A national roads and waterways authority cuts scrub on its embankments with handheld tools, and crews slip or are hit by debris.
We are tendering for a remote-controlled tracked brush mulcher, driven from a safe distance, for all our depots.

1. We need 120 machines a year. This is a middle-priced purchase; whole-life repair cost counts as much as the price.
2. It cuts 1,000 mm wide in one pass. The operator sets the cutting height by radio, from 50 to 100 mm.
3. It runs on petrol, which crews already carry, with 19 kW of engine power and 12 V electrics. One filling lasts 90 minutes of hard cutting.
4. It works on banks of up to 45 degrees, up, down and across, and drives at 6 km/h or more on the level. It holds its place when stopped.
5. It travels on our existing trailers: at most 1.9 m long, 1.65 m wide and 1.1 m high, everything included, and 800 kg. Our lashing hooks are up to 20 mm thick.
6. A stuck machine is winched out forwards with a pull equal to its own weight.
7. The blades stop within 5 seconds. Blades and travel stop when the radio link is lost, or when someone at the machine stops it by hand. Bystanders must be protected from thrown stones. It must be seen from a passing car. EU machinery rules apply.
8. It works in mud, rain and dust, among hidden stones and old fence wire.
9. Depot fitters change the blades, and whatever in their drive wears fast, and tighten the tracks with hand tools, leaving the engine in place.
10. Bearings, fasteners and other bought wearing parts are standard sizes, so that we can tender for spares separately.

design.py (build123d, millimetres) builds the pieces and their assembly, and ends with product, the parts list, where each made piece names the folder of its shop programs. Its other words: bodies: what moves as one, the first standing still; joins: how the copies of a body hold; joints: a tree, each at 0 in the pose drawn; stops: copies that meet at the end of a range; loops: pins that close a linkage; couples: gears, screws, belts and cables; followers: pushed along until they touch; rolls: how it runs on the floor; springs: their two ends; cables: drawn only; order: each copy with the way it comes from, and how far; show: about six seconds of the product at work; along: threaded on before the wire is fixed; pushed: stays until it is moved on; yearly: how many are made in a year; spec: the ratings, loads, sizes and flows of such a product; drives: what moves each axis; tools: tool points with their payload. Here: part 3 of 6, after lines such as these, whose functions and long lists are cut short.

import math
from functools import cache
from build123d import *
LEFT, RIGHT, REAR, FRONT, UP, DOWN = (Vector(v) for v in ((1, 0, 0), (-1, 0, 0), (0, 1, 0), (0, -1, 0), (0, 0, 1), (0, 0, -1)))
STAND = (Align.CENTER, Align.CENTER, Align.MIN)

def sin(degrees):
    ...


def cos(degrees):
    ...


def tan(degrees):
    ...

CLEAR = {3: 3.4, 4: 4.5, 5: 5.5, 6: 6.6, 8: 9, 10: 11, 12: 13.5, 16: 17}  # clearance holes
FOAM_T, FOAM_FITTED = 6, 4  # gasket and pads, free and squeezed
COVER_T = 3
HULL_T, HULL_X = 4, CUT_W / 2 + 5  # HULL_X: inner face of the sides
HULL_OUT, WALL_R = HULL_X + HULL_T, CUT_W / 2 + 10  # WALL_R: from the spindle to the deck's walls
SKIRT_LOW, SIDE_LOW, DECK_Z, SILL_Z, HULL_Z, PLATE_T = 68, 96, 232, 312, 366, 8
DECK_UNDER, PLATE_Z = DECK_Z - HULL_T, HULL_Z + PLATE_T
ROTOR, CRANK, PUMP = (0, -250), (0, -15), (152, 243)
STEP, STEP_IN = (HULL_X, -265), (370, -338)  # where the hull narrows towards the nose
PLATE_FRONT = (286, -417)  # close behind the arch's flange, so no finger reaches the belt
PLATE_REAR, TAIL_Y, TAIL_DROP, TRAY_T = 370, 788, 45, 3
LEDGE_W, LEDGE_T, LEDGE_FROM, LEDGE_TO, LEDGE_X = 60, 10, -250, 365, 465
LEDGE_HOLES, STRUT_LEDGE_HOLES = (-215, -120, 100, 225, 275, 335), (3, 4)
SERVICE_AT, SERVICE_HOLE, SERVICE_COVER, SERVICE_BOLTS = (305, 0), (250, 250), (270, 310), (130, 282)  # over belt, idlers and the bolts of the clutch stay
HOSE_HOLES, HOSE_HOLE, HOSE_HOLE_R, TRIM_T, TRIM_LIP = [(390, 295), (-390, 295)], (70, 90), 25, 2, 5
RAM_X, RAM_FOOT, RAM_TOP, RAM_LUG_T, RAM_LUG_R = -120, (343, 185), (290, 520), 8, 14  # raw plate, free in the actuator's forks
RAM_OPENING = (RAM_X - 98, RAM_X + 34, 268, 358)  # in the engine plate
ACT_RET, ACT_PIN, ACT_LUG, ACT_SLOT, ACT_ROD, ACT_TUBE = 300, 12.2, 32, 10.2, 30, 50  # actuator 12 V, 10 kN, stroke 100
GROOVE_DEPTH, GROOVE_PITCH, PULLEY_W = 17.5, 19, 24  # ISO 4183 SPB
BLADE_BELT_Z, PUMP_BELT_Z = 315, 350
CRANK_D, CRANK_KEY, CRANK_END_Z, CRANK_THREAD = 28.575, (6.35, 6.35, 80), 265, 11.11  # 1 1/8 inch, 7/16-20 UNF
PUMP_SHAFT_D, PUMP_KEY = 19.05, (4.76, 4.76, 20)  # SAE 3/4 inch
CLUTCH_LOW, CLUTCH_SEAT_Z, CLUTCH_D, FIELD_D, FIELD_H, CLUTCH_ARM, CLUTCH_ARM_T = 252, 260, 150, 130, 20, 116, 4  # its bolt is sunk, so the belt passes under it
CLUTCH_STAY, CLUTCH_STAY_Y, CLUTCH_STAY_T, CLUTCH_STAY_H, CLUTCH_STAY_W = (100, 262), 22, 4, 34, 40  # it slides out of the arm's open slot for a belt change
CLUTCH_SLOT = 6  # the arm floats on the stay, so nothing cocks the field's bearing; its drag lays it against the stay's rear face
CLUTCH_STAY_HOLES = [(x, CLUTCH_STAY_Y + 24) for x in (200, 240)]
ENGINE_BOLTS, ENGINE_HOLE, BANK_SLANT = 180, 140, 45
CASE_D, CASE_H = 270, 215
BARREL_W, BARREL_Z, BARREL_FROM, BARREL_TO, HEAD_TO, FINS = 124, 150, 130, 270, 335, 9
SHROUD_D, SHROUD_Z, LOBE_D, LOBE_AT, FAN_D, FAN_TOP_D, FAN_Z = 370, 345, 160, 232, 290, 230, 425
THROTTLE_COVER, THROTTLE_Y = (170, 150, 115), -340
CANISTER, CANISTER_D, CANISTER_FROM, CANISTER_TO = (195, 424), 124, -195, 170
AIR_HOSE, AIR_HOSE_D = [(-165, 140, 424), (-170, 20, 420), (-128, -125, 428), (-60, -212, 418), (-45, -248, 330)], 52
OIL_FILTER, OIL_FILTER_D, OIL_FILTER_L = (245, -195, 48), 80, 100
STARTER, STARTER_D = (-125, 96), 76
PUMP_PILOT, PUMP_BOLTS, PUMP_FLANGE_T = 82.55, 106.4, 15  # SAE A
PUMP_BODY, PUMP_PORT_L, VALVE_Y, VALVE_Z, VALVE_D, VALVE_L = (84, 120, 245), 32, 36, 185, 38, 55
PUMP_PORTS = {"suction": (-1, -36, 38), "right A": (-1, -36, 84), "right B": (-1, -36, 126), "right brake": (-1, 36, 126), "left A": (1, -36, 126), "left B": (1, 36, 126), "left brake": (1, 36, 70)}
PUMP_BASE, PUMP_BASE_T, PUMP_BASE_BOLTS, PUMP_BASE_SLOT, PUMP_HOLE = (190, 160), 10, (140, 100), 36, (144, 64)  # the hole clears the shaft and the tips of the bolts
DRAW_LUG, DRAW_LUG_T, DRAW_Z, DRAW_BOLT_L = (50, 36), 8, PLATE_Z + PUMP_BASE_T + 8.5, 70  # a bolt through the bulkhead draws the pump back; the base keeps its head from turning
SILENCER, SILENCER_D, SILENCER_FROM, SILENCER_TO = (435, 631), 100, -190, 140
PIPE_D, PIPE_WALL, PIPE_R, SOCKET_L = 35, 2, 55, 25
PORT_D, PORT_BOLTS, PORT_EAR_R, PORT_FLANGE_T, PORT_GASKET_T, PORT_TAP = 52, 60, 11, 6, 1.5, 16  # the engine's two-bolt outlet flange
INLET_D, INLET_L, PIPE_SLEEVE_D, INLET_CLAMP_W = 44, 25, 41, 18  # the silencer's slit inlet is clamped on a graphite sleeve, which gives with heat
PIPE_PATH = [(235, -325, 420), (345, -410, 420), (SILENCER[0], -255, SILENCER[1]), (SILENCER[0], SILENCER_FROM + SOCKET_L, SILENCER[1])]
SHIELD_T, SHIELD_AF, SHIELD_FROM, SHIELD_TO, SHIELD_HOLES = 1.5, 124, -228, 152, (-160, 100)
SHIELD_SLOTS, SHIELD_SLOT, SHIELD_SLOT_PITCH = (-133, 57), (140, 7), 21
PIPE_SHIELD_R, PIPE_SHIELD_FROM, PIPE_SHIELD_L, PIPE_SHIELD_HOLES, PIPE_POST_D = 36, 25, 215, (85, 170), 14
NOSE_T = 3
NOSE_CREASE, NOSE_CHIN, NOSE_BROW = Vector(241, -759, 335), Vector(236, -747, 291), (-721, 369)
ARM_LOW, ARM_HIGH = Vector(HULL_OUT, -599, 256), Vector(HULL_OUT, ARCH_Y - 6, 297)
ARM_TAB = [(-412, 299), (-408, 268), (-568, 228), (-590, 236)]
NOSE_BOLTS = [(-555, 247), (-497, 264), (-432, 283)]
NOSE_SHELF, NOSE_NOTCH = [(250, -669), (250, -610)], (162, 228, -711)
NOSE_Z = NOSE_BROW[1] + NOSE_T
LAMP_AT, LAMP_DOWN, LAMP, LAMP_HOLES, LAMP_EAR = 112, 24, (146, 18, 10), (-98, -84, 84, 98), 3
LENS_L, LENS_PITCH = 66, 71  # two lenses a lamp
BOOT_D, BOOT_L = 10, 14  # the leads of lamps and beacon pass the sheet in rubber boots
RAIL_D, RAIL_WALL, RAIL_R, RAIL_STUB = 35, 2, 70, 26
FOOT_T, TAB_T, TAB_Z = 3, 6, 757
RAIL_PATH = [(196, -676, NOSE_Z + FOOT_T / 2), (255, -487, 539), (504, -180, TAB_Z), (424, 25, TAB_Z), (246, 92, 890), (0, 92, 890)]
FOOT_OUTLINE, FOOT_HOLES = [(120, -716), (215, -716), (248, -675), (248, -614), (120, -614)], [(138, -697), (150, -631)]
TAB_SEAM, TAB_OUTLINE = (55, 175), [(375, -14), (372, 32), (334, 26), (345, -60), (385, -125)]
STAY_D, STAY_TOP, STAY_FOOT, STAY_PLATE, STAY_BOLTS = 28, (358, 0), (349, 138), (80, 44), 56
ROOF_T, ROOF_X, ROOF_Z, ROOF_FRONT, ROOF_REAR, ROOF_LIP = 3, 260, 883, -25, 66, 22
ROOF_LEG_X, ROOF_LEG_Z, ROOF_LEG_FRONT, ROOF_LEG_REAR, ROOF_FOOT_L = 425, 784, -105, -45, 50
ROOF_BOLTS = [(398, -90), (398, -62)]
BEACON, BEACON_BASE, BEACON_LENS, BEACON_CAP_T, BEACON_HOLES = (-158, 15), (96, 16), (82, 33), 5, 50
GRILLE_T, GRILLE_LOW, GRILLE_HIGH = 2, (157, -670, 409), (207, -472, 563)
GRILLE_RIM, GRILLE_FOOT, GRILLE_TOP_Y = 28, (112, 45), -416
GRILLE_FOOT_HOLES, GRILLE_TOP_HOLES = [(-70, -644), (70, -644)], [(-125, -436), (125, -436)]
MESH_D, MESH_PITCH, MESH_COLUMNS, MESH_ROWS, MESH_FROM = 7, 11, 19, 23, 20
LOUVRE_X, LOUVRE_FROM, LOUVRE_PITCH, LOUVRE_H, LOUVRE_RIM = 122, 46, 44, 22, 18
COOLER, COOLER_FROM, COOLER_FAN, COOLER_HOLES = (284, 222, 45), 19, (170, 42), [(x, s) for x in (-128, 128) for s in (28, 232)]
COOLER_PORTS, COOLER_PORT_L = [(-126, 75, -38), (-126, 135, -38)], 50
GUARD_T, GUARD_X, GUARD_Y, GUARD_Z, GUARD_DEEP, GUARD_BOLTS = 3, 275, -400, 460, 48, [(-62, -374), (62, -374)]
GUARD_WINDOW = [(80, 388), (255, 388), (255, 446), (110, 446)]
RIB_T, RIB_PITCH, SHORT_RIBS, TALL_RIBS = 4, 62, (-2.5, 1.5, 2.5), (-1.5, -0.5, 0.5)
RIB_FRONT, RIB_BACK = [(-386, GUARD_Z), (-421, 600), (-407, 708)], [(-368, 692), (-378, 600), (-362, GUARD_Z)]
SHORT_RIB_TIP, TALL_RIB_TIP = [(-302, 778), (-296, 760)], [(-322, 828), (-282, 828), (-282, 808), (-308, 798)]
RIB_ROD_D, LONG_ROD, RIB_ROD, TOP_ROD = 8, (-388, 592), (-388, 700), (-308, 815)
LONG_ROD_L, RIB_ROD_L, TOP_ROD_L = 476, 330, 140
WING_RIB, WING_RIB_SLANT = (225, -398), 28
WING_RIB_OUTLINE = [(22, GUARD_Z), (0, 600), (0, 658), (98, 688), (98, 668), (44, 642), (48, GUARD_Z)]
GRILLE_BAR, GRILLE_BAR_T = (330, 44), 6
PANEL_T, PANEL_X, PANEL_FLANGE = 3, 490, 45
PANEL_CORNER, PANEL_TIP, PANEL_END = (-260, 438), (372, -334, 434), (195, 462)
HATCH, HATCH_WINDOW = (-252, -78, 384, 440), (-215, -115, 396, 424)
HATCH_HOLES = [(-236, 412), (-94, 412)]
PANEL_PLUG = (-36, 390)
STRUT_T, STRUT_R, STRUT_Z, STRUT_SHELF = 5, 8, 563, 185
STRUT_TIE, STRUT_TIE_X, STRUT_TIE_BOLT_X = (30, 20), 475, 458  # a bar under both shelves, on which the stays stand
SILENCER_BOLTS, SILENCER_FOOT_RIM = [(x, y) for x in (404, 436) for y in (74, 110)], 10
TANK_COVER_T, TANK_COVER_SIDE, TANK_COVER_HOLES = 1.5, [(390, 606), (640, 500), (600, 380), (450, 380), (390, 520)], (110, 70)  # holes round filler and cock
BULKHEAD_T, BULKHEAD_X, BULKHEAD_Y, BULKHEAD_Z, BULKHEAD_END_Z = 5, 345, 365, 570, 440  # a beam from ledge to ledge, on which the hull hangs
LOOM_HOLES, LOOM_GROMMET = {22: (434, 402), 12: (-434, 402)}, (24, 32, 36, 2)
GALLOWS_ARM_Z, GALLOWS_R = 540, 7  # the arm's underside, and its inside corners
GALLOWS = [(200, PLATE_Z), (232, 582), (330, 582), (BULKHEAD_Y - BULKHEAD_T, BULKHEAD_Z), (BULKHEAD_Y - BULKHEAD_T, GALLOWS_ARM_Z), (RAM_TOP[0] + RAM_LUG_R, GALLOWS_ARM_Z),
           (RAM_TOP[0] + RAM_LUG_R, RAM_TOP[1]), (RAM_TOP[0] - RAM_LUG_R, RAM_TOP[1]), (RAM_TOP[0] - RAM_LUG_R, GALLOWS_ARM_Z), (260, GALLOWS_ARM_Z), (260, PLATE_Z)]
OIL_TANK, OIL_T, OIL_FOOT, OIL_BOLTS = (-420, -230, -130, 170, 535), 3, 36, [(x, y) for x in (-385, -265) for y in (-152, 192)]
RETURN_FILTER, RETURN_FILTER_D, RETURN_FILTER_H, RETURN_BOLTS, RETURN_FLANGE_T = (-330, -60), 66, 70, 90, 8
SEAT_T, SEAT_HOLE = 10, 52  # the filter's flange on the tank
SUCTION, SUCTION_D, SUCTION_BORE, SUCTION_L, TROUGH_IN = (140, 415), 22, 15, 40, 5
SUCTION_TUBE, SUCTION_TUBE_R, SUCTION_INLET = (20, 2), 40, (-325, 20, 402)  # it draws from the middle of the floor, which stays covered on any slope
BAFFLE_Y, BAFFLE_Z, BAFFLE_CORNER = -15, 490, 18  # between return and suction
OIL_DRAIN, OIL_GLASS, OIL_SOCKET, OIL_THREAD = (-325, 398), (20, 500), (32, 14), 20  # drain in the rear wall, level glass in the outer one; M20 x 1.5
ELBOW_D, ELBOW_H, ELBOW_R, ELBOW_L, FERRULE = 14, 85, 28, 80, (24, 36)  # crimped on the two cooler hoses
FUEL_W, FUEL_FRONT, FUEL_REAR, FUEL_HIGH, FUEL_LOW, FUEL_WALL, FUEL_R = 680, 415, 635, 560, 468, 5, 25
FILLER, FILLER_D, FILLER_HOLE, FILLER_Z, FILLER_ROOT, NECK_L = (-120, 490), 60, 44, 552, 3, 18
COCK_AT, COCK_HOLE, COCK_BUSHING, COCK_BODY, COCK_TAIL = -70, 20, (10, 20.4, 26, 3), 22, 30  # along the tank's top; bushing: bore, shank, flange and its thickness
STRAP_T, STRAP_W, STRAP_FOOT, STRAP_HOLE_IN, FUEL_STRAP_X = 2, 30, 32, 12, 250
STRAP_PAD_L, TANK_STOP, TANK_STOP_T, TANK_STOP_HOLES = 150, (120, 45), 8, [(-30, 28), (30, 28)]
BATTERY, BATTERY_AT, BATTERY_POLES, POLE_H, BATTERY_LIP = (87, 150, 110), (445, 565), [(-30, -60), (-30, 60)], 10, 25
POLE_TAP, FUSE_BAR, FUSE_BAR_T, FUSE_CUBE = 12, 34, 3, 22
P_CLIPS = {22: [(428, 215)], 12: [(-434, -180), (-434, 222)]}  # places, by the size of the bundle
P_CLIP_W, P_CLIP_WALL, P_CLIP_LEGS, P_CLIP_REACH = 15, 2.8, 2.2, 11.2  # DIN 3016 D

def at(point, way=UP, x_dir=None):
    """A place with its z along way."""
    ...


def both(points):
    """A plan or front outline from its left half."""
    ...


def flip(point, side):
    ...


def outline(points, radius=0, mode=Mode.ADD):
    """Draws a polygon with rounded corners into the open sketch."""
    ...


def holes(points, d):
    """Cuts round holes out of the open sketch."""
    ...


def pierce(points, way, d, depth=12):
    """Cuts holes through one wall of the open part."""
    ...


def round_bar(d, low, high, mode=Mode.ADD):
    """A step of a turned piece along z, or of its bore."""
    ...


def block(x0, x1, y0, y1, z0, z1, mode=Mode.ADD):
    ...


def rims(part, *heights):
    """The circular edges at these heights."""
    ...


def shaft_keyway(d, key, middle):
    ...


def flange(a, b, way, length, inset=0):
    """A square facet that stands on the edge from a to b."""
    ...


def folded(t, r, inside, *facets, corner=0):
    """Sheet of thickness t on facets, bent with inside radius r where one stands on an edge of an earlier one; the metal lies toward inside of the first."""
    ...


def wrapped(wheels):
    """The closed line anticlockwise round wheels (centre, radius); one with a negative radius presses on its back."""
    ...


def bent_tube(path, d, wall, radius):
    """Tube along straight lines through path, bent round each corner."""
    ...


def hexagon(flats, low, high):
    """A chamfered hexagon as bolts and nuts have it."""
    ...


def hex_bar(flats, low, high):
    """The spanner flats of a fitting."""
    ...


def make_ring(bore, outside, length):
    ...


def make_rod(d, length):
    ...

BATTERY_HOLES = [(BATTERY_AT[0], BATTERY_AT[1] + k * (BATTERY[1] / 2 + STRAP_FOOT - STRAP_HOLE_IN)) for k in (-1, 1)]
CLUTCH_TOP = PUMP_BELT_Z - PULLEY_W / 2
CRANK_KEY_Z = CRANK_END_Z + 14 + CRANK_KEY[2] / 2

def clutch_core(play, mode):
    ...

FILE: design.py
def make_clutch_field():
    low, aside = CLUTCH_LOW + 2, CLUTCH_STAY_Y - CRANK[1] - (CLUTCH_SLOT - CLUTCH_STAY_T) / 2
    with BuildPart() as field:
        round_bar(FIELD_D, low, low + FIELD_H)
        with BuildSketch(Plane.XY.offset(low)):
            SlotCenterPoint((CLUTCH_ARM / 2, aside), (CLUTCH_ARM, aside), 34)
            with Locations((CLUTCH_STAY[0] - 4, aside)):
                Rectangle(CLUTCH_ARM, CLUTCH_SLOT, align=(Align.MIN, Align.CENTER), mode=Mode.SUBTRACT)
        extrude(amount=CLUTCH_ARM_T)
        block(-12, 12, FIELD_D / 2 - 5, FIELD_D / 2 + 16, low, low + 16)  # socket
        clutch_core(0.1, Mode.SUBTRACT)
    return field.part


def make_clutch_stay():
    edge = [(x, CLUTCH_STAY_Y - CLUTCH_STAY_T / 2, DECK_Z) for x in CLUTCH_STAY]
    with BuildPart() as stay:
        add(folded(CLUTCH_STAY_T, CLUTCH_STAY_T, UP, flange(*edge, REAR, CLUTCH_STAY_W), flange(*edge, UP, CLUTCH_STAY_H), corner=1))
        pierce([(*p, DECK_Z) for p in CLUTCH_STAY_HOLES], UP, CLEAR[8])
    return stay.part


# ---------------------------------------------------------------- engine plate and what stands on it
def corners(centre, size):
    return [(centre[0] + a * size[0] / 2, centre[1] + b * size[1] / 2) for a in (1, -1) for b in (-1, 1)]


ENGINE_HOLES = corners(CRANK, (ENGINE_BOLTS, ENGINE_BOLTS))
PUMP_BASE_HOLES = corners(PUMP, PUMP_BASE_BOLTS)
SERVICE_HOLES = corners(SERVICE_AT, SERVICE_BOLTS)
CLIP_HOLES = [(x - math.copysign(d / 2 + P_CLIP_REACH, x), y) for d, places in P_CLIPS.items() for x, y in places]


def make_engine_plate():
    x0, x1, y0, y1 = RAM_OPENING
    with BuildPart() as plate:
        with BuildSketch(Plane.XY.offset(HULL_Z)):
            outline(both([PLATE_FRONT, (STEP_IN[0], STEP_IN[1] - 6), (HULL_OUT, STEP[1] - 4), (HULL_OUT, PLATE_REAR)]), 6)
            holes([CRANK], ENGINE_HOLE)
            with Locations(PUMP):
                RectangleRounded(*PUMP_HOLE, 10, mode=Mode.SUBTRACT)
            holes(ENGINE_HOLES + [(side * LEDGE_X, y) for side in (1, -1) for y in LEDGE_HOLES], CLEAR[10])
            holes(GUARD_BOLTS + OIL_BOLTS + PUMP_BASE_HOLES + SERVICE_HOLES, 8)
            holes(CLIP_HOLES, 6)
            with Locations(*HOSE_HOLES):
                RectangleRounded(*HOSE_HOLE, HOSE_HOLE_R, mode=Mode.SUBTRACT)
            with Locations(SERVICE_AT):
                RectangleRounded(*SERVICE_HOLE, 30, mode=Mode.SUBTRACT)
            outline([(x0, y0), (x1, y0), (x1, y1), (x0, y1)], 12, Mode.SUBTRACT)
        extrude(amount=PLATE_T)
    return plate.part


def make_service_cover():
    with BuildPart() as cover:
        with BuildSketch():
            RectangleRounded(*SERVICE_COVER, 20)
            holes(corners((0, 0), SERVICE_BOLTS), CLEAR[8])
        extrude(amount=COVER_T)
    return cover.part


@cache
def make_edge_trim():
    with BuildPart() as trim:
        for out, low, high, mode in ((TRIM_LIP, -TRIM_T, PLATE_T + TRIM_T, Mode.ADD), (2 * TRIM_LIP, 0, PLATE_T, Mode.SUBTRACT), (0, 0, PLATE_T, Mode.ADD), (-TRIM_T, -TRIM_T, PLATE_T + TRIM_T, Mode.SUBTRACT)):
            with BuildSketch(Plane.XY.offset(low)):
                RectangleRounded(HOSE_HOLE[0] + 2 * out, HOSE_HOLE[1] + 2 * out, HOSE_HOLE_R + out)
            extrude(amount=high - low, mode=mode)
    return trim.part


def make_bulkhead():
    with BuildPart() as bulkhead:
        with BuildSketch(Plane.XZ.offset(-BULKHEAD_Y)):
            outline(both([(HULL_X, PLATE_Z), (HULL_X, BULKHEAD_END_Z), (BULKHEAD_X, BULKHEAD_Z)]), 3)
            holes(LOOM_HOLES.values(), LOOM_GROMMET[1])
            holes([(DRAW_AT.X, DRAW_Z)], CLEAR[10])
        extrude(amount=BULKHEAD_T)
    return bulkhead.part


def make_gallows():
    with BuildPart() as gallows:
        with BuildSketch(Plane.YZ):
            outline(GALLOWS)
            with Locations(RAM_TOP):
                Circle(RAM_LUG_R)
            holes([RAM_TOP], ACT_PIN)
        extrude(amount=RAM_LUG_T / 2, both=True)
        fillet(gallows.edges().filter_by(Axis.X).filter_by_position(Axis.Z, GALLOWS_ARM_Z - 1, GALLOWS_ARM_Z + 1).sort_by(Axis.Y)[:3], GALLOWS_R)
    return gallows.part


BANKS = [Vector(side * sin(BANK_SLANT), -cos(BANK_SLANT)) for side in (1, -1)]
PIPE_START, PIPE_WAY = Vector(PIPE_PATH[0]), (Vector(PIPE_PATH[1]) - Vector(PIPE_PATH[0])).normalized()
PORT, PORT_HOLES = at(PIPE_START, PIPE_WAY, UP.cross(PIPE_WAY)), [(k * PORT_BOLTS / 2, 0) for k in (-1, 1)]
ENGINE_AT = Vector(*CRANK, PLATE_Z)
CRANK_SHOULDER_Z = PUMP_BELT_Z + PULLEY_W / 2


def port_flange(bore, bolt, t):
    with BuildPart() as oval:
        with BuildSketch():
            add(Face(wrapped([wheel for ear in PORT_HOLES for wheel in ((ear, PORT_EAR_R), ((0, 0), PORT_D / 2))])))
            holes([(0, 0)], bore)
            holes(PORT_HOLES, bolt)
        extrude(amount=t)
    return oval.part


def crank_core(play, mode):
    round_bar(38 + play, CRANK_SHOULDER_Z - PLATE_Z, 60 + play, mode)
    round_bar(70 + play, 30 - play, 60 + play, mode)


def make_engine_block():
    outlet = PIPE_START - ENGINE_AT
    with BuildPart() as engine:
        with BuildSketch():
            RectangleRounded(ENGINE_BOLTS + 36, ENGINE_BOLTS + 36, 18)
        extrude(amount=40)
        round_bar(CASE_D, 12, CASE_H)
        round_bar(ENGINE_HOLE - 1, -PLATE_T, 0)
        for way in BANKS:
            with Locations(at(UP * BARREL_Z, way, UP)):
                round_bar(BARREL_W - 26, 0, BARREL_TO)
                with Locations(*((0, 0, BARREL_FROM + 14 + k * (BARREL_TO - BARREL_FROM - 14) / FINS) for k in range(FINS))):
                    Box(BARREL_W, BARREL_W, 4)
                block(-BARREL_W / 2, BARREL_W / 2, -BARREL_W / 2, BARREL_W / 2, BARREL_TO, HEAD_TO - 30)
                block(-48, 48, -52, 52, HEAD_TO - 30, HEAD_TO)  # rocker cover
            with Locations(way * (BARREL_TO + 20)):
                round_bar(42, outlet.Z, BARREL_Z)  # exhaust port
        elbow = BANKS[0] * (BARREL_TO + 20) + UP * outlet.Z
        with Locations(at(elbow, RIGHT)):
            round_bar(46, -23, 2 * elbow.X + 23)  # manifold
        with Locations(at(elbow, outlet - PIPE_WAY * 22 - elbow)):
            round_bar(40, 0, (outlet - PIPE_WAY * 22 - elbow).length)
        with Locations(Location(-ENGINE_AT) * PORT * Location(DOWN * PORT_GASKET_T)):
            round_bar(PIPE_D + 8, -40, 0)
            add(port_flange(PIPE_D - 2 * PIPE_WALL, 8, -PORT_TAP))
        with Locations(at((0, OIL_FILTER[1] + 110, OIL_FILTER[2]), Vector(OIL_FILTER[0] - 20, -110))):
            round_bar(44, 0, math.hypot(OIL_FILTER[0] - 20, 110) - 10)
        with Locations(at(OIL_FILTER, LEFT)):
            round_bar(OIL_FILTER_D - 10, -40, 0)
        with Locations(STARTER):
            round_bar(STARTER_D, 70, CASE_H)
        with GridLocations(ENGINE_BOLTS, ENGINE_BOLTS, 2, 2):
            round_bar(10, 0, 26, Mode.SUBTRACT)
        crank_core(0.1, Mode.SUBTRACT)
    return engine.part


def make_engine_shroud():
    width, deep, high = THROTTLE_COVER
    with BuildPart() as shroud:
        with BuildSketch(Plane.XY.offset(CASE_H)):
            Circle(SHROUD_D / 2)
            for way in BANKS:
                SlotCenterPoint(way * (LOBE_AT / 2), way * LOBE_AT, LOBE_D)
        extrude(amount=SHROUD_Z - CASE_H - 40)
        with Locations((0, 0, SHROUD_Z - 40)):
            Cone(SHROUD_D / 2 - 6, FAN_D / 2 + 12, 40, align=STAND)
        with Locations((0, 0, SHROUD_Z)):
            Cone(FAN_D / 2, FAN_TOP_D / 2, FAN_Z - SHROUD_Z, align=STAND)
        with BuildSketch(Plane.YZ):
            outline([(THROTTLE_Y, CASE_H), (THROTTLE_Y, CASE_H + high - 25), (THROTTLE_Y + 35, CASE_H + high), (-FAN_D / 2 + 10, CASE_H + high), (-FAN_D / 2 + 10, CASE_H)], 8)
        extrude(amount=width / 2, both=True)
        with BuildSketch(Plane.XZ):  # louvres of the fan cover
            with Locations(*((FAN_TOP_D / 2 - 8 + (FAN_D - FAN_TOP_D) / 2 * (FAN_Z - z) / (FAN_Z - SHROUD_Z), z) for z in range(SHROUD_Z + 12, FAN_Z - 10, 13))):
                Rectangle(30, 6, align=Align.MIN)
            with Locations(*((r, FAN_Z - 8) for r in range(35, 100, 14))):
                Rectangle(7, 10, align=Align.MIN)
        revolve(axis=Axis.Z, mode=Mode.SUBTRACT)
        with BuildSketch(*(Plane.XZ.rotated((0, 0, a)) for a in range(15, 360, 60))):
            outline([(20, SHROUD_Z), (FAN_D / 2 + 1, SHROUD_Z), (FAN_TOP_D / 2 + 1, FAN_Z + 1), (20, FAN_Z + 1)])
        extrude(amount=4, both=True)
    return shroud.part


def make_air_cleaner():
    y, z = CANISTER
    with BuildPart() as cleaner:
        with Locations(at((0, y, z), LEFT)):
            round_bar(CANISTER_D - 10, CANISTER_FROM, CANISTER_TO - 20)
            for x in (CANISTER_FROM, -60, 60):
                round_bar(CANISTER_D - 2, x, x + 22)
            round_bar(CANISTER_D, CANISTER_TO - 70, CANISTER_TO)
        fillet(cleaner.edges().sort_by(Axis.X)[-1], 16)
        with Locations(at((CANISTER_TO - 70, y, z), LEFT, UP)):
            with PolarLocations(CANISTER_D / 2 - 1, 2, 90):
                Box(12, 14, 36)  # latches of the cap
        for x in (-60, 60):
            block(x, x + 22, y - 45, y - 25, SHROUD_Z - 2, z)
        with BuildLine():
            Spline(*AIR_HOSE[:-1], Vector(AIR_HOSE[-1]) + UP * 20, tangents=(FRONT, DOWN))
        with BuildSketch(Plane(origin=AIR_HOSE[0], z_dir=FRONT)):
            Circle(AIR_HOSE_D / 2)
        sweep()
        with Locations(at(AIR_HOSE[0], REAR)):
            round_bar(AIR_HOSE_D + 6, -12, 40)
        with Locations(AIR_HOSE[-1]):
            round_bar(AIR_HOSE_D + 6, 0, 26)
        add(make_engine_shroud(), mode=Mode.SUBTRACT)
    return cleaner.part


def make_oil_filter():
    with BuildPart() as can:
        round_bar(OIL_FILTER_D, 0, OIL_FILTER_L)
        fillet(rims(can, OIL_FILTER_L), 14)
    return can.part


def make_crankshaft():
    end = CRANK_END_Z - PLATE_Z
    with BuildPart() as crank:
        crank_core(0, Mode.ADD)
        round_bar(CRANK_D, end, 0)
        chamfer(rims(crank, end), 1)
        round_bar(CRANK_THREAD, end, end + 36, Mode.SUBTRACT)
        shaft_keyway(CRANK_D, CRANK_KEY, CRANK_KEY_Z - PLATE_Z)
    return crank.part


PUMP_Z = PLATE_Z + PUMP_BASE_T
DRAW_AT = Vector(PUMP[0], PUMP[1] + PUMP_BASE[1] / 2, DRAW_Z)


def make_pump_base():
    with BuildPart() as base:
        with BuildSketch():
            RectangleRounded(*PUMP_BASE, 12)
            holes([(0, 0)], PUMP_PILOT + 0.35)
            holes([(PUMP_BOLTS / 2, 0), (-PUMP_BOLTS / 2, 0)], 10)
            with Locations(*corners((0, 0), PUMP_BASE_BOLTS)):  # the belt is tightened along these
                SlotCenterToCenter(PUMP_BASE_SLOT, CLEAR[8], rotation=90, mode=Mode.SUBTRACT)
        extrude(amount=PUMP_BASE_T)
    return base.part


def make_draw_lug():
    with BuildPart() as lug:
        with BuildSketch(Plane.XZ):
            outline(both([(DRAW_LUG[0] / 2, PLATE_Z - DRAW_Z + 1), (DRAW_LUG[0] / 2 - 10, PLATE_Z - DRAW_Z + DRAW_LUG[1])]), 3)
            holes([(0, 0)], CLEAR[10])
        extrude(amount=-DRAW_LUG_T)
    return lug.part


def pump_core(play, mode):
    round_bar(25 + play, CRANK_SHOULDER_Z - PUMP_Z, 40 + play, mode)
    round_bar(40 + play, 20 - play, 40 + play, mode)


def make_pump():
    w, deep, high = PUMP_BODY
    with BuildPart() as pump:
        with BuildSketch():
            SlotCenterToCenter(PUMP_BOLTS, 26)
            Circle(PUMP_PILOT / 2 + 6)
            holes([(PUMP_BOLTS / 2, 0), (-PUMP_BOLTS / 2, 0)], CLEAR[10])
        extrude(amount=PUMP_FLANGE_T)
        round_bar(PUMP_PILOT, -6, 0)
        with BuildSketch(Plane.XY.offset(PUMP_FLANGE_T)):
            RectangleRounded(w, deep, 14)
        extrude(amount=high - PUMP_FLANGE_T - 35)
        round_bar(w - 10, 0, high)  # charge pump
        with Locations((0, deep / 2 - 13)):  # hand pump for the brakes, with its knob
            round_bar(16, high - 40, high + 15)
            round_bar(24, high + 15, high + 30)
        with Locations(*(at((side * w / 2, y, z), LEFT * side) for side, y, z in PUMP_PORTS.values()), (0, 0, high)):
            add(hex_bar(27, -8, 18))
            round_bar(20, 0, PUMP_PORT_L)
        with Locations(*(at((0, k * VALVE_Y, VALVE_Z), RIGHT) for k in (-1, 1))):
            round_bar(VALVE_D, -w / 2 - VALVE_L, w / 2 + VALVE_L)  # proportional valves
        pump_core(0.1, Mode.SUBTRACT)
    return pump.part


def make_pump_shaft():
    end = CLUTCH_TOP + 0.5 - PUMP_Z
    with BuildPart() as shaft:
        pump_core(0, Mode.ADD)
        round_bar(PUMP_SHAFT_D, end, 0)
        round_bar(8, end, end + 22, Mode.SUBTRACT)
        shaft_keyway(PUMP_SHAFT_D, PUMP_KEY, PUMP_BELT_Z - PUMP_Z)
    return shaft.part

def make_oil_tank_hood():
    x0, x1, y0, y1, top = OIL_TANK
    lid = [(x0, y0, top), (x1, y0, top), (x1, y1, top), (x0, y1, top)]
    ends = [flange(*edge, DOWN, top - PLATE_Z - OIL_T) for edge in (lid[:2], lid[2:])]
    with BuildPart() as hood:
        add(folded(OIL_T, OIL_T, DOWN, lid, *ends, *(flange(*end[2:], way, OIL_FOOT) for end, way in zip(ends, (FRONT, REAR))), corner=3))
        pierce([(*p, PLATE_Z) for p in OIL_BOLTS], UP, CLEAR[8])
        pierce([(*RETURN_FILTER, top)], UP, SEAT_HOLE)
        pierce([(OIL_DRAIN[0], y1, OIL_DRAIN[1])], REAR, OIL_THREAD + 1)
    return hood.part


def make_filter_seat():
    with BuildPart() as seat:
        with BuildSketch():
            RectangleRounded(RETURN_BOLTS + 24, RETURN_FILTER_D + 14, 12)
            holes([(0, 0)], SEAT_HOLE)
            holes([(k * RETURN_BOLTS / 2, 0) for k in (-1, 1)], 6)
        extrude(amount=SEAT_T)
    return seat.part


def make_oil_tank_trough():
    x0, x1, y0, y1, top = OIL_TANK
    low, high, near, far = PLATE_Z + 10, top - OIL_T, y0 + OIL_T, y1 - OIL_T
    x0, x1 = x0 + TROUGH_IN, x1 - TROUGH_IN
    floor = [(x0, near, low), (x1, near, low), (x1, far, low), (x0, far, low)]
    with BuildPart() as trough:
        add(folded(OIL_T, OIL_T, UP, floor, *([(x, near, low), (x, far, low), (x, far, high - 3), (x, far - 3, high), (x, near + 3, high), (x, near, high - 3)] for x in (x0, x1))))
        pierce([(x1, *SUCTION)], LEFT, SUCTION_D + 0.2)
        pierce([(x0, *OIL_GLASS)], LEFT, OIL_THREAD + 1)
    return trough.part


def make_suction_stub():
    with BuildPart() as tail:
        round_bar(SUCTION_D, 0, 12)
        round_bar(19, 12, SUCTION_L)
        with Locations(*((0, 0, z) for z in range(SUCTION_L - 21, SUCTION_L, 7))):
            Cone(10.2, 9.2, 7, align=STAND)  # barbs
        round_bar(SUCTION_BORE, 0, SUCTION_L, Mode.SUBTRACT)
    return tail.part


OIL_INSIDE = (OIL_TANK[0] + TROUGH_IN + OIL_T, OIL_TANK[1] - TROUGH_IN - OIL_T, PLATE_Z + 10 + OIL_T)  # the trough's walls and floor
SUCTION_PATH = [(OIL_INSIDE[1], *SUCTION), (SUCTION_INLET[0], *SUCTION), SUCTION_INLET]


def make_suction_tube():
    return bent_tube(SUCTION_PATH, *SUCTION_TUBE, SUCTION_TUBE_R)


def make_baffle():
    (x0, x1, low), corner = OIL_INSIDE, BAFFLE_CORNER
    with BuildPart() as baffle:
        with BuildSketch(Plane.XZ.offset(-BAFFLE_Y)):
            outline([(x0, BAFFLE_Z), (x0, low + corner), (x0 + corner, low), (x1 - corner, low), (x1, low + corner), (x1, BAFFLE_Z)])
        extrude(amount=OIL_T)
    return baffle.part


def make_oil_socket():
    return make_ring(OIL_THREAD, *OIL_SOCKET)


def make_oil_plug():
    with BuildPart() as plug:
        round_bar(OIL_THREAD, 2 - OIL_SOCKET[1], 0)
        round_bar(OIL_THREAD + 6, 0, 3)
        add(hexagon(22, 3, 10))
    return plug.part


@cache
def make_hose_elbow():
    d, length = FERRULE
    with BuildPart() as elbow:
        add(hexagon(27, -12, 6))
        round_bar(OIL_THREAD, -12, 0, Mode.SUBTRACT)
        add(bent_tube([(0, 0, 3), (0, 0, ELBOW_H), (ELBOW_L - length / 2, 0, ELBOW_H)], ELBOW_D, 2, ELBOW_R))
        with Locations(at((ELBOW_L, 0, ELBOW_H), RIGHT)):
            round_bar(d, 0, length)
    return elbow.part


def make_return_filter():
    with BuildPart() as head:
        with BuildSketch():
            SlotCenterToCenter(RETURN_BOLTS, 22)
            Circle(RETURN_FILTER_D / 2 + 3)
            holes([(k * RETURN_BOLTS / 2, 0) for k in (-1, 1)], CLEAR[6])
        extrude(amount=RETURN_FLANGE_T)
        round_bar(RETURN_FILTER_D, 0, RETURN_FILTER_H - 20)
        add(hex_bar(50, RETURN_FILTER_H - 20, RETURN_FILTER_H))
        round_bar(20, 0, RETURN_FILTER_H + 30)
        round_bar(SEAT_HOLE - 1, -120, 0)
    return head.part


def make_battery():
    with BuildPart() as battery:
        with BuildSketch():
            RectangleRounded(*BATTERY[:2], 5)
        extrude(amount=BATTERY[2])
        chamfer(battery.edges().group_by(Axis.Z)[0] + battery.edges().group_by(Axis.Z)[-1], 2)
        with Locations(*BATTERY_POLES):
            round_bar(14, 0, BATTERY[2] + POLE_H)
            round_bar(6, BATTERY[2] + POLE_H - POLE_TAP, BATTERY[2] + POLE_H, Mode.SUBTRACT)
    return battery.part


def make_terminal_fuse():
    with BuildPart() as fuse:
        with BuildSketch():
            SlotCenterPoint((0, FUSE_BAR / 2), (0, FUSE_BAR), 18)
            holes([(0, 0)], CLEAR[6])
        extrude(amount=FUSE_BAR_T)
        with Locations((0, FUSE_BAR, FUSE_BAR_T - FUSE_CUBE)):
            Box(FUSE_CUBE, FUSE_CUBE, FUSE_CUBE, align=STAND)  # the fuse under its cap
    return fuse.part


def make_battery_tray():
    x, y = BATTERY[0] / 2 + STRAP_T + 0.3, BATTERY[1] / 2 + STRAP_FOOT
    floor = both([(x, -y, 0), (x, y, 0)])
    with BuildPart() as tray:
        add(folded(STRAP_T, STRAP_T, UP, floor, flange(*floor[:2], UP, BATTERY_LIP), flange(*floor[2:], UP, BATTERY_LIP), corner=2))
        pierce([(0, hole - BATTERY_AT[1], 0) for _, hole in BATTERY_HOLES], UP, CLEAR[8])
    return tray.part


def strap(front, rear, floor, high, low):
    """A hold-down with two feet, by its inner face."""
    x = STRAP_W / 2
    line = [(front - STRAP_FOOT, floor), (front, floor), (front, high), (rear, low), (rear, floor), (rear + STRAP_FOOT, floor)]
    with BuildPart() as band:
        add(folded(STRAP_T, STRAP_T, UP, *([(-x, *a), (x, *a), (x, *b), (-x, *b)] for a, b in zip(line, line[1:]))))
        pierce([(0, front - STRAP_FOOT + STRAP_HOLE_IN, floor), (0, rear + STRAP_FOOT - STRAP_HOLE_IN, floor)], UP, CLEAR[8])
    return band.part


def make_battery_strap():
    return strap(-BATTERY[1] / 2, BATTERY[1] / 2, 0, BATTERY[2], BATTERY[2])


FUEL_TOP = Plane(origin=(0, (FUEL_FRONT + FUEL_REAR) / 2, (FUEL_HIGH + FUEL_LOW) / 2), x_dir=LEFT, z_dir=(0, FUEL_HIGH - FUEL_LOW, FUEL_REAR - FUEL_FRONT))
COCK = FUEL_TOP.shift_origin(FUEL_TOP.from_local_coords((0, COCK_AT)))
COCK_OUTLET = Vector(0, -COCK_BODY / 2 - COCK_TAIL, COCK_BUSHING[3] + COCK_BODY / 2)


@cache
def make_fuel_strap():
    rise = FOAM_FITTED / FUEL_TOP.z_dir.Z
    return strap(FUEL_FRONT, FUEL_REAR, HULL_Z, FUEL_HIGH + rise, FUEL_LOW + rise)


@cache
def make_strap_pad():
    with BuildPart() as pad:
        with BuildSketch():
            Rectangle(STRAP_W, STRAP_PAD_L)
        extrude(amount=-FOAM_T)
    return pad.part


def fuel_tank_body(wall):
    """The tank's outside, or with wall the room in it."""
    slope = (FUEL_HIGH - FUEL_LOW) / (FUEL_REAR - FUEL_FRONT)
    drop = wall * math.hypot(1, slope)
    with BuildPart() as body:
        with BuildSketch(Plane.YZ):
            outline([(FUEL_FRONT + wall, HULL_Z + wall), (FUEL_REAR - wall, HULL_Z + wall), (FUEL_REAR - wall, FUEL_LOW + slope * wall - drop), (FUEL_FRONT + wall, FUEL_HIGH - slope * wall - drop)])
        extrude(amount=FUEL_W / 2 - wall, both=True)
        fillet(body.edges(), FUEL_R - wall)
        with Locations(FILLER):
            round_bar(FILLER_D - 2 * wall, FUEL_LOW, FILLER_Z - wall)
        fillet(body.edges().filter_by(GeomType.ELLIPSE), FILLER_ROOT + wall)
    return body.part


def make_fuel_tank():
    with BuildPart() as tank:
        add(fuel_tank_body(0))
        add(fuel_tank_body(FUEL_WALL), mode=Mode.SUBTRACT)
        pierce([(*FILLER, FILLER_Z)], UP, FILLER_HOLE, 4 * FUEL_WALL)
        pierce([COCK.origin], COCK.z_dir, COCK_HOLE, 4 * FUEL_WALL)
    return tank.part


def make_filler_neck():
    with BuildPart() as neck:
        round_bar(FILLER_D, 0, NECK_L)
        round_bar(FILLER_HOLE - 0.2, -FUEL_WALL, 0)
        round_bar(FILLER_HOLE - 6, -FUEL_WALL, NECK_L, Mode.SUBTRACT)
        chamfer(rims(neck, -FUEL_WALL), 1)
    return neck.part


def make_fuel_cap():
    with BuildPart() as cap:
        round_bar(FILLER_D + 14, -16, 10)
        fillet(rims(cap, 10), 5)
        with PolarLocations(FILLER_D / 2 + 8, 12):
            round_bar(8, -16, 10, Mode.SUBTRACT)
        round_bar(FILLER_D, -16, 0, Mode.SUBTRACT)
    return cap.part


def make_tank_bushing():
    bore, shank, outside, rim = COCK_BUSHING
    with BuildPart() as bushing:
        round_bar(outside, 0, rim)
        round_bar(shank, -2 * FUEL_WALL, 0)
        round_bar(bore, -2 * FUEL_WALL, rim, Mode.SUBTRACT)
        chamfer(rims(bushing, -2 * FUEL_WALL), 1)
    return bushing.part


def make_fuel_cock():
    low, half = COCK_BUSHING[3], COCK_BODY / 2
    with BuildPart() as cock:
        round_bar(COCK_BODY, low, low + COCK_BODY)
        round_bar(COCK_BUSHING[0] + 0.06, -2 * FUEL_WALL, low)
        round_bar(8, -COCK_TAIL, low)
        with Locations(at(COCK_OUTLET, REAR)):
            round_bar(8, 0, COCK_TAIL + half)
        block(-2, 2, -half, 2 * half, low + COCK_BODY, low + COCK_BODY + 10)
    return cock.part


TANK_COVER_X = (FUEL_W + 1) / 2 + TANK_STOP_T
TANK_COVER_SCREWS = [(FUEL_TOP.origin.Y + y, HULL_Z + z) for y, z in TANK_STOP_HOLES]


def make_tank_cover():
    side = [Vector(TANK_COVER_X, *p) for p in TANK_COVER_SIDE]
    top = Plane(origin=side[0], z_dir=LEFT.cross(side[1] - side[0]))
    with BuildPart() as cover:
        add(folded(TANK_COVER_T, TANK_COVER_T, UP, both([tuple(p) for p in side[:2]]), side, [flip(p, -1) for p in side], corner=8))
        for point, d in zip((Vector(*FILLER, FILLER_Z), COCK.origin), TANK_COVER_HOLES):
            pierce([point.project_to_plane(top)], top.z_dir, d)
        pierce([(0, *p) for p in TANK_COVER_SCREWS], LEFT, CLEAR[6], 3 * TANK_COVER_X)
    return cover.part


# ---------------------------------------------------------------- exhaust
RISER_FROM = Vector(PIPE_PATH[1])
RISER_WAY = (Vector(PIPE_PATH[2]) - RISER_FROM).normalized()
RISER_OUT = RISER_WAY.cross(Vector(1, 0.25, 0)).normalized() * -1
INLET_Y, SHIELD_SIDE = SILENCER_FROM - INLET_L, SHIELD_AF * tan(22.5)
SHIELD_FACES = [Vector(sin(a), 0, cos(a)) for a in (-45, 0, 45, 90, 135)]
SHIELD_SCREWS = [(way * (SHIELD_AF / 2) + REAR * y, way) for way in (SHIELD_FACES[1], SHIELD_FACES[4]) for y in SHIELD_HOLES]


def make_exhaust_pipe():
    return bent_tube(PIPE_PATH, PIPE_D, PIPE_WALL, PIPE_R)


def make_exhaust_flange():
    return port_flange(PIPE_D + 0.3, CLEAR[8], PORT_FLANGE_T)


def make_exhaust_gasket():
    return port_flange(PIPE_D - 2 * PIPE_WALL, CLEAR[8], -PORT_GASKET_T)


def make_pipe_sleeve():
    return make_ring(PIPE_D - 0.04, PIPE_SLEEVE_D, INLET_L)


def make_silencer_clamp():
    r = INLET_D / 2
    with BuildPart() as clamp:  # band, trunnions and bolt as one
        round_bar(INLET_D + 2, 0, INLET_CLAMP_W)
        with Locations(*((r + 4, k * 10) for k in (-1, 1))):
            round_bar(11, 0, INLET_CLAMP_W)
        with Locations(at((r + 5, 0, INLET_CLAMP_W / 2), REAR)):
            round_bar(6, -24, 18)
            add(hex_bar(10, 15, 20))
        round_bar(INLET_D, 0, INLET_CLAMP_W, Mode.SUBTRACT)
    return clamp.part


PIPE_POST_L = PIPE_SHIELD_R - SHIELD_T - PIPE_D / 2


@cache
def make_shield_post():
    return make_ring(6, PIPE_POST_D, PIPE_POST_L)


def make_pipe_shield():
    def corner(a, z):
        return Vector(cos(a), sin(a)) * (PIPE_SHIELD_R / cos(30)) + UP * z

    low, high = PIPE_SHIELD_FROM, PIPE_SHIELD_FROM + PIPE_SHIELD_L
    with BuildPart() as shield:
        add(folded(SHIELD_T, SHIELD_T, RIGHT, *([corner(a - 30, low), corner(a + 30, low), corner(a + 30, high), corner(a - 30, high)] for a in (0, 60, -60)), corner=3))
        pierce([(PIPE_SHIELD_R, 0, z) for z in PIPE_SHIELD_HOLES], LEFT, CLEAR[6], 6)
        with BuildSketch(*(Plane(origin=Vector(cos(a), sin(a)) * PIPE_SHIELD_R + UP * ((low + high) / 2), z_dir=(cos(a), sin(a), 0), x_dir=UP) for a in (60, -60))):
            with GridLocations(100, 14, 2, 2):
                SlotOverall(80, 5)
        extrude(amount=-SHIELD_T, mode=Mode.SUBTRACT)
    return shield.part


def make_silencer():
    foot = STRUT_Z - SILENCER[1]
    with BuildPart() as can:
        with Locations(at((0, 0, 0), REAR)):
            round_bar(SILENCER_D, SILENCER_FROM, SILENCER_TO)
        fillet(can.edges().filter_by(GeomType.CIRCLE), 14)
        with Locations(at((0, 0, 0), REAR)):
            round_bar(PIPE_D, SILENCER_TO, SILENCER_TO + 30)
            round_bar(PIPE_D - 3, SILENCER_TO, SILENCER_TO + 30, Mode.SUBTRACT)
            round_bar(INLET_D, INLET_Y, SILENCER_FROM)
            round_bar(PIPE_SLEEVE_D, INLET_Y, SILENCER_FROM, Mode.SUBTRACT)
            round_bar(PIPE_D + 2, SILENCER_FROM, SILENCER_FROM + SOCKET_L + 3, Mode.SUBTRACT)
            block(-INLET_D, INLET_D, -1, 1, INLET_Y, INLET_Y + INLET_CLAMP_W + 2, Mode.SUBTRACT)
        (x0, y0), *_, (x1, y1) = SILENCER_BOLTS
        block(x0 - SILENCER[0] - SILENCER_FOOT_RIM, x1 - SILENCER[0] + SILENCER_FOOT_RIM, y0 - SILENCER_FOOT_RIM, y1 + SILENCER_FOOT_RIM, foot, -25)
        with Locations(*((x - SILENCER[0], y) for x, y in SILENCER_BOLTS)):
            round_bar(8, foot, foot + 16, Mode.SUBTRACT)
        with Locations(*(at(point, way) for point, way in SHIELD_SCREWS)):
            round_bar(16, -20, -SHIELD_T)
            round_bar(6, -14, 0, Mode.SUBTRACT)
    return can.part


def make_silencer_shield():
    def facet(way):
        middle, across = way * (SHIELD_AF / 2), way.cross(REAR) * (SHIELD_SIDE / 2)
        return [middle + across * k + REAR * y for k, y in ((-1, SHIELD_FROM), (1, SHIELD_FROM), (1, SHIELD_TO), (-1, SHIELD_TO))]

    with BuildPart() as shield:
        add(folded(SHIELD_T, SHIELD_T, -SHIELD_FACES[0], *map(facet, SHIELD_FACES), corner=4))
        for point, way in SHIELD_SCREWS:
            pierce([point], way, CLEAR[6], 6)
        with BuildSketch(*(Plane(origin=way * (SHIELD_AF / 2), z_dir=way, x_dir=REAR) for way in SHIELD_FACES[2:4])):
            with Locations(*((y, k * SHIELD_SLOT_PITCH / 2) for y in SHIELD_SLOTS for k in (-1, 1))):
                SlotOverall(*SHIELD_SLOT)
        extrude(amount=-SHIELD_T, mode=Mode.SUBTRACT)
    return shield.part


# ---------------------------------------------------------------- nose, grille and engine guard
ARM_FACE = (ARM_LOW - NOSE_CREASE).cross(ARM_HIGH - ARM_LOW).normalized()
BROW = Vector(NOSE_CREASE.X - (Vector(0, *NOSE_BROW) - Vector(0, NOSE_CREASE.Y, NOSE_CREASE.Z)).dot(ARM_FACE) / ARM_FACE.X, *NOSE_BROW)
ARM_WAY = (ARM_LOW - NOSE_CREASE).normalized()
CHEEK_OUT = ARM_WAY.cross(NOSE_CREASE - NOSE_CHIN).normalized()
LAMP_POINT = NOSE_CREASE + ARM_WAY * LAMP_AT + ARM_WAY.cross(CHEEK_OUT) * LAMP_DOWN + CHEEK_OUT * NOSE_T
LAMP_SCREWS, LAMP_EARS = [LAMP_POINT + ARM_WAY * x for x in LAMP_HOLES], [(x, 0) for x in LAMP_HOLES]


def make_nose():
    x0, x1, y = NOSE_NOTCH
    (_, front), (x, rear) = NOSE_SHELF
    with BuildPart() as nose:
        add(folded(NOSE_T, NOSE_T, UP, both([BROW, (x, front, BROW.Z), (x, rear, BROW.Z)]), both([BROW, NOSE_CREASE]), both([NOSE_CREASE, NOSE_CHIN]), corner=3))
        with BuildSketch(Plane.XY.offset(BROW.Z)):
            for side in (1, -1):
                outline([(side * x0, y), (side * (x0 + x1) / 2, y), (side * x1, y + 28), (side * x1, rear + 20), (side * x0, rear + 20)], 6)
        extrude(amount=NOSE_T, mode=Mode.SUBTRACT)
        pierce([(*p, NOSE_Z) for p in both(FOOT_HOLES) + GRILLE_FOOT_HOLES], UP, CLEAR[8])
    return nose.part


def make_nose_arm(side):
    end = ARM_LOW - ARM_WAY * 9
    facets = [[NOSE_CREASE, ARM_LOW, ARM_HIGH, BROW], [NOSE_CREASE, end, end + (NOSE_CHIN - NOSE_CREASE) * 0.5, NOSE_CHIN], [ARM_LOW + (ARM_HIGH - ARM_LOW) * 0.05, ARM_HIGH, *((HULL_OUT, *p) for p in ARM_TAB)]]
    with BuildPart() as arm:
        add(folded(NOSE_T, NOSE_T, UP, *([flip(p, side) for p in facet] for facet in facets), corner=3))
        pierce([(side * HULL_OUT, *p) for p in NOSE_BOLTS], LEFT, CLEAR[10], 2 * NOSE_T)
        pierce([flip(p, side) for p in LAMP_SCREWS], flip(CHEEK_OUT, side), CLEAR[5], 2 * NOSE_T)
        pierce([flip(LAMP_POINT, side)], flip(CHEEK_OUT, side), BOOT_D + 0.5, 2 * NOSE_T)
    return arm.part


@cache
def make_lamp():
    length, width, high = LAMP
    with BuildPart() as lamp:
        with BuildSketch():
            SlotCenterToCenter(2 * LAMP_HOLES[-1], width - 4)
            holes(LAMP_EARS, CLEAR[5])
        extrude(amount=LAMP_EAR)
        with BuildSketch():
            RectangleRounded(length, width + 4, 4)
        extrude(amount=high - LAMP_EAR)
    return lamp.part


@cache
def make_lamp_lens():
    width = LAMP[1]
    with BuildPart() as lens:
        with BuildSketch():
            RectangleRounded(LENS_L, width, 3)
        extrude(amount=1)
        with GridLocations(0, width / 2, 1, 2):  # two rows of light
            with Locations(at((0, 0, 0), LEFT, UP)):
                Cylinder(width / 5, LENS_L - 6)
        split(bisect_by=Plane.XY)
    return lens.part


@cache
def make_boot():
    with BuildPart() as boot:
        round_bar(BOOT_D, 0, BOOT_L)
        chamfer(rims(boot, BOOT_L), 2)
    return boot.part


GRILLE_UP = Vector(0, GRILLE_HIGH[1] - GRILLE_LOW[1], GRILLE_HIGH[2] - GRILLE_LOW[2])
GRILLE_FACE = Plane(origin=(0, *GRILLE_LOW[1:]), x_dir=LEFT, z_dir=LEFT.cross(GRILLE_UP))
MESH = [((k - (MESH_COLUMNS - 1 - row % 2) / 2) * MESH_PITCH, MESH_FROM + row * MESH_PITCH * sin(60)) for row in range(MESH_ROWS) for k in range(MESH_COLUMNS - row % 2)]


def make_grille():
    low, high, back = Vector(GRILLE_LOW), Vector(GRILLE_HIGH), -GRILLE_FACE.z_dir
    sill = both([low, (low.X, low.Y, NOSE_Z)])
    width, deep = GRILLE_FOOT
    spread = (high.X - low.X) / GRILLE_UP.length
    with BuildPart() as grille:
        add(folded(GRILLE_T, GRILLE_T, back, both([low, high]), sill, flange(*sill[1:3], REAR, deep, low.X - width), flange(high, flip(high, -1), REAR, GRILLE_TOP_Y - high.Y, 20),
                   *(flange(flip(low, side), flip(high, side), back, GRILLE_RIM, 22) for side in (1, -1)), corner=2))
        with BuildSketch(GRILLE_FACE):
            with Locations(*COOLER_HOLES):
                Circle(CLEAR[6] / 2)
            for side in (1, -1):
                for s in range(LOUVRE_FROM, LOUVRE_FROM + 4 * LOUVRE_PITCH, LOUVRE_PITCH):
                    out = low.X - LOUVRE_RIM + spread * s
                    outline([(side * LOUVRE_X, s - 6), (side * out, s + 6), (side * (out + spread * LOUVRE_H), s + 6 + LOUVRE_H), (side * LOUVRE_X, s - 6 + LOUVRE_H)], 2)
        extrude(amount=-GRILLE_T, mode=Mode.SUBTRACT)
        pierce([(*p, NOSE_Z) for p in GRILLE_FOOT_HOLES], UP, CLEAR[8], 6)
        pierce([(*p, high.Z) for p in GRILLE_TOP_HOLES], UP, CLEAR[6], 6)
        pierce([GRILLE_FACE.from_local_coords(p) for p in MESH], back, MESH_D, 3 * GRILLE_T)
    return grille.part


def make_cooler():
    width, length, deep = COOLER
    with BuildPart() as cooler:
        block(-width / 2, width / 2, COOLER_FROM, COOLER_FROM + length, -deep, 0)
        block(-width / 2 + 30, width / 2 - 30, COOLER_FROM + 4, COOLER_FROM + length - 4, -6, 0, Mode.SUBTRACT)
        with Locations(*(at(port, (0, GRILLE_UP.Y, -GRILLE_UP.Z)) for port in COOLER_PORTS)):
            add(hex_bar(24, 0, COOLER_PORT_L - 15))
            round_bar(18, 0, COOLER_PORT_L)
        with Locations(*COOLER_HOLES):
            round_bar(6, -14, 0, Mode.SUBTRACT)
    return cooler.part


def make_cooler_fan():
    d, deep = COOLER_FAN
    with BuildPart() as fan:
        round_bar(d, -deep + 12, 0)
        round_bar(d - 12, -deep + 12, 0, Mode.SUBTRACT)
        round_bar(70, -deep, -4)
        with PolarLocations(d / 4, 7):
            with Locations((0, 0, -deep / 2)):
                Box(d / 2 - 6, 20, 2, rotation=(30, 0, 0))
    return fan.part


def make_guard_base():
    web = both([(GUARD_X, GUARD_Y, PLATE_Z), (GUARD_X, GUARD_Y, GUARD_Z)])
    with BuildPart() as base:
        add(folded(GUARD_T, GUARD_T, REAR, web, flange(*web[1:3], REAR, GUARD_DEEP), flange(web[0], web[3], REAR, GUARD_DEEP, 55), corner=4))
        pierce([(*p, PLATE_Z) for p in GUARD_BOLTS], UP, CLEAR[8])
        pierce([(*p, GUARD_Z) for p in GUARD_BOLTS], UP, 22)  # for the socket wrench
        with BuildSketch(Plane.XZ.offset(-GUARD_Y)):
            for side in (1, -1):
                outline([(side * x, z) for x, z in GUARD_WINDOW], 8)
        extrude(amount=-GUARD_T, mode=Mode.SUBTRACT)
    return base.part


def make_rib(tip, rods):
    with BuildPart() as rib:
        with BuildSketch(Plane.YZ):
            outline(RIB_FRONT + tip + RIB_BACK, 3)
            holes(rods, RIB_ROD_D + 0.4)
        extrude(amount=RIB_T / 2, both=True)
    return rib.part


@cache
def make_short_rib():
    return make_rib(SHORT_RIB_TIP, [LONG_ROD, RIB_ROD])


@cache
def make_tall_rib():
    return make_rib(TALL_RIB_TIP, [LONG_ROD, RIB_ROD, TOP_ROD])


@cache
def make_wing_rib():
    with BuildPart() as rib:
        with BuildSketch(Plane.XZ):
            outline(WING_RIB_OUTLINE, 3)
            with Locations(((LONG_ROD[0] - WING_RIB[1]) / cos(WING_RIB_SLANT), LONG_ROD[1] + 0.2)):  # the long rod passes through aslant
                SlotOverall((RIB_ROD_D + 0.4) / cos(WING_RIB_SLANT) + RIB_T * tan(WING_RIB_SLANT), RIB_ROD_D + 0.4, mode=Mode.SUBTRACT)
        extrude(amount=RIB_T / 2, both=True)
    return rib.part


def make_long_rod():
    return make_rod(RIB_ROD_D, LONG_ROD_L)


def make_rib_rod():
    return make_rod(RIB_ROD_D, RIB_ROD_L)


def make_top_rod():
    return make_rod(RIB_ROD_D, TOP_ROD_L)


def make_grille_bar():
    (y0, z0), (y1, z1), _ = RIB_FRONT
    top = GRILLE_HIGH[2] - GRILLE_T
    rear = y0 + (y1 - y0) * (top - z0) / (z1 - z0)
    with BuildPart() as bar:
        with BuildSketch(Plane.XY.offset(top)):
            with Locations((0, rear - GRILLE_BAR[1] / 2)):
                RectangleRounded(*GRILLE_BAR, 3)
            holes(GRILLE_TOP_HOLES, 6)
        extrude(amount=-GRILLE_BAR_T)
    return bar.part


# ---------------------------------------------------------------- cage and roof
RAIL_WAY = (Vector(RAIL_PATH[1]) - Vector(RAIL_PATH[0])).normalized()


def rail_path(side):
    return [flip(p, side) for p in (Vector(RAIL_PATH[0]) - RAIL_WAY * RAIL_STUB, *RAIL_PATH[1:])]


def make_rail(side):
    return bent_tube(rail_path(side), RAIL_D, RAIL_WALL, RAIL_R)


@cache
def make_rail_foot():
    slant = 90 - RAIL_WAY.get_angle(UP)
    with BuildPart() as foot:
        with BuildSketch():
            outline(FOOT_OUTLINE, 5)
            holes(FOOT_HOLES, CLEAR[8])
            with Locations(RAIL_PATH[0][:2]):  # the rail passes through aslant
                SlotOverall((RAIL_D + 0.2) / sin(slant) + FOOT_T / tan(slant), RAIL_D + 0.2, rotation=math.degrees(math.atan2(RAIL_WAY.Y, RAIL_WAY.X)), mode=Mode.SUBTRACT)
        extrude(amount=FOOT_T / 2, both=True)
    return foot.part


@cache
def make_rail_tab():
    shoulder = Vector(RAIL_PATH[2][:2])
    along = (Vector(RAIL_PATH[3][:2]) - shoulder).normalized()
    with BuildPart() as tab:
        with BuildSketch():
            outline([*(shoulder + along * s + UP.cross(along) * (RAIL_D / 2) for s in TAB_SEAM), *TAB_OUTLINE], 4)
            holes(ROOF_BOLTS, CLEAR[8])
        extrude(amount=TAB_T / 2, both=True)
    return tab.part


STAY_HOLES = [(STAY_FOOT[0] + k * STAY_BOLTS / 2, STAY_FOOT[1]) for k in (-1, 1)]
STRUT_TIE_HOLES = [(STRUT_TIE_BOLT_X, STAY_FOOT[1])]


def stay_ends(side):
    return Vector(side * STAY_TOP[0], STAY_TOP[1], TAB_Z - TAB_T / 2), Vector(side * STAY_FOOT[0], STAY_FOOT[1], STRUT_Z + TAB_T)


def make_stay(side):
    top, foot = stay_ends(side)
    with BuildPart() as stay:
        with Locations(at(top, foot - top)):
            round_bar(STAY_D, -40, (foot - top).length + 40)
            round_bar(STAY_D - 2 * RAIL_WALL, -40, (foot - top).length + 40, Mode.SUBTRACT)
        split(bisect_by=Plane(origin=top, z_dir=DOWN))
        split(bisect_by=Plane(origin=foot, z_dir=UP))
    return stay.part


@cache
def make_stay_plate():
    with BuildPart() as plate:
        with BuildSketch():
            RectangleRounded(*STAY_PLATE, 8)
            holes([(k * STAY_BOLTS / 2, 0) for k in (-1, 1)], CLEAR[8])
            holes([(0, 0)], 6)  # vent
        extrude(amount=-TAB_T)
    return plate.part


ROOF_FOOT_Z = TAB_Z + TAB_T / 2
BEACON_SCREWS = [(BEACON[0] + k * BEACON_HOLES / 2, BEACON[1]) for k in (-1, 1)]


def make_roof():
    top = [(ROOF_X, ROOF_FRONT, ROOF_Z), (ROOF_X, ROOF_REAR, ROOF_Z)]
    knee = [(ROOF_LEG_X, ROOF_LEG_REAR, ROOF_LEG_Z), (ROOF_LEG_X, ROOF_LEG_FRONT, ROOF_LEG_Z)]
    shin = flange(*knee, DOWN, ROOF_LEG_Z - ROOF_FOOT_Z)
    leg = [top + knee, shin, flange(*shin[2:], RIGHT, ROOF_FOOT_L)]
    with BuildPart() as roof:
        add(folded(ROOF_T, ROOF_T, DOWN, both(top), *([flip(p, side) for p in facet] for side in (1, -1) for facet in leg), flange(top[1], flip(top[1], -1), DOWN, ROOF_LIP, 10), corner=3))
        pierce([(*p, ROOF_FOOT_Z) for p in both(ROOF_BOLTS)], UP, CLEAR[8], 2 * ROOF_T)
        pierce([(*p, ROOF_Z) for p in BEACON_SCREWS], UP, CLEAR[5])
        pierce([(*BEACON, ROOF_Z)], UP, BOOT_D + 0.5)
    return roof.part


def make_beacon_base():
    d, high = BEACON_BASE
    with BuildPart() as base:
        Cone(d / 2, BEACON_LENS[0] / 2, high, align=STAND)
        with GridLocations(BEACON_HOLES, 0, 2, 1):
            round_bar(5, 0, 12, Mode.SUBTRACT)
    return base.part


def make_beacon_lens():
    with BuildPart() as lens:
        round_bar(BEACON_LENS[0], 0, BEACON_LENS[1])
    return lens.part


def make_beacon_cap():
    with BuildPart() as cap:
        round_bar(BEACON_LENS[0] + 2, 0, BEACON_CAP_T)
        fillet(rims(cap, BEACON_CAP_T), 3)
    return cap.part


# ---------------------------------------------------------------- side panels
def panel_foot(side, front, rear):
    return flange((side * PANEL_X, front, PLATE_Z), (side * PANEL_X, rear, PLATE_Z), RIGHT * side, PANEL_FLANGE)


def ledge_holes(side, *which):
    return [(side * LEDGE_X, LEDGE_HOLES[k], PLATE_Z) for k in which]


def make_side_panel():
    (y, z), (end, _) = PANEL_CORNER, PANEL_END
    edge = [(PANEL_X, y, PLATE_Z), (PANEL_X, y, z)]
    y0, y1, z0, z1 = HATCH_WINDOW
    with BuildPart() as panel:
        add(folded(PANEL_T, PANEL_T, RIGHT, [*edge, (PANEL_X, *PANEL_END), (PANEL_X, end, PLATE_Z)], [*edge, PANEL_TIP, (*PANEL_TIP[:2], PLATE_Z)], panel_foot(1, y + 16, end), corner=3))
        pierce(ledge_holes(1, 0, 1, 2), UP, CLEAR[10])
        with BuildSketch(Plane.YZ.offset(PANEL_X)):
            outline([(y0, z0), (y1, z0), (y1, z1), (y0, z1)], 6)
            with Locations(*HATCH_HOLES):
                Circle(CLEAR[5] / 2)
            with Locations(PANEL_PLUG):
                Circle(3)
        extrude(amount=-PANEL_T, mode=Mode.SUBTRACT)
    return panel.part
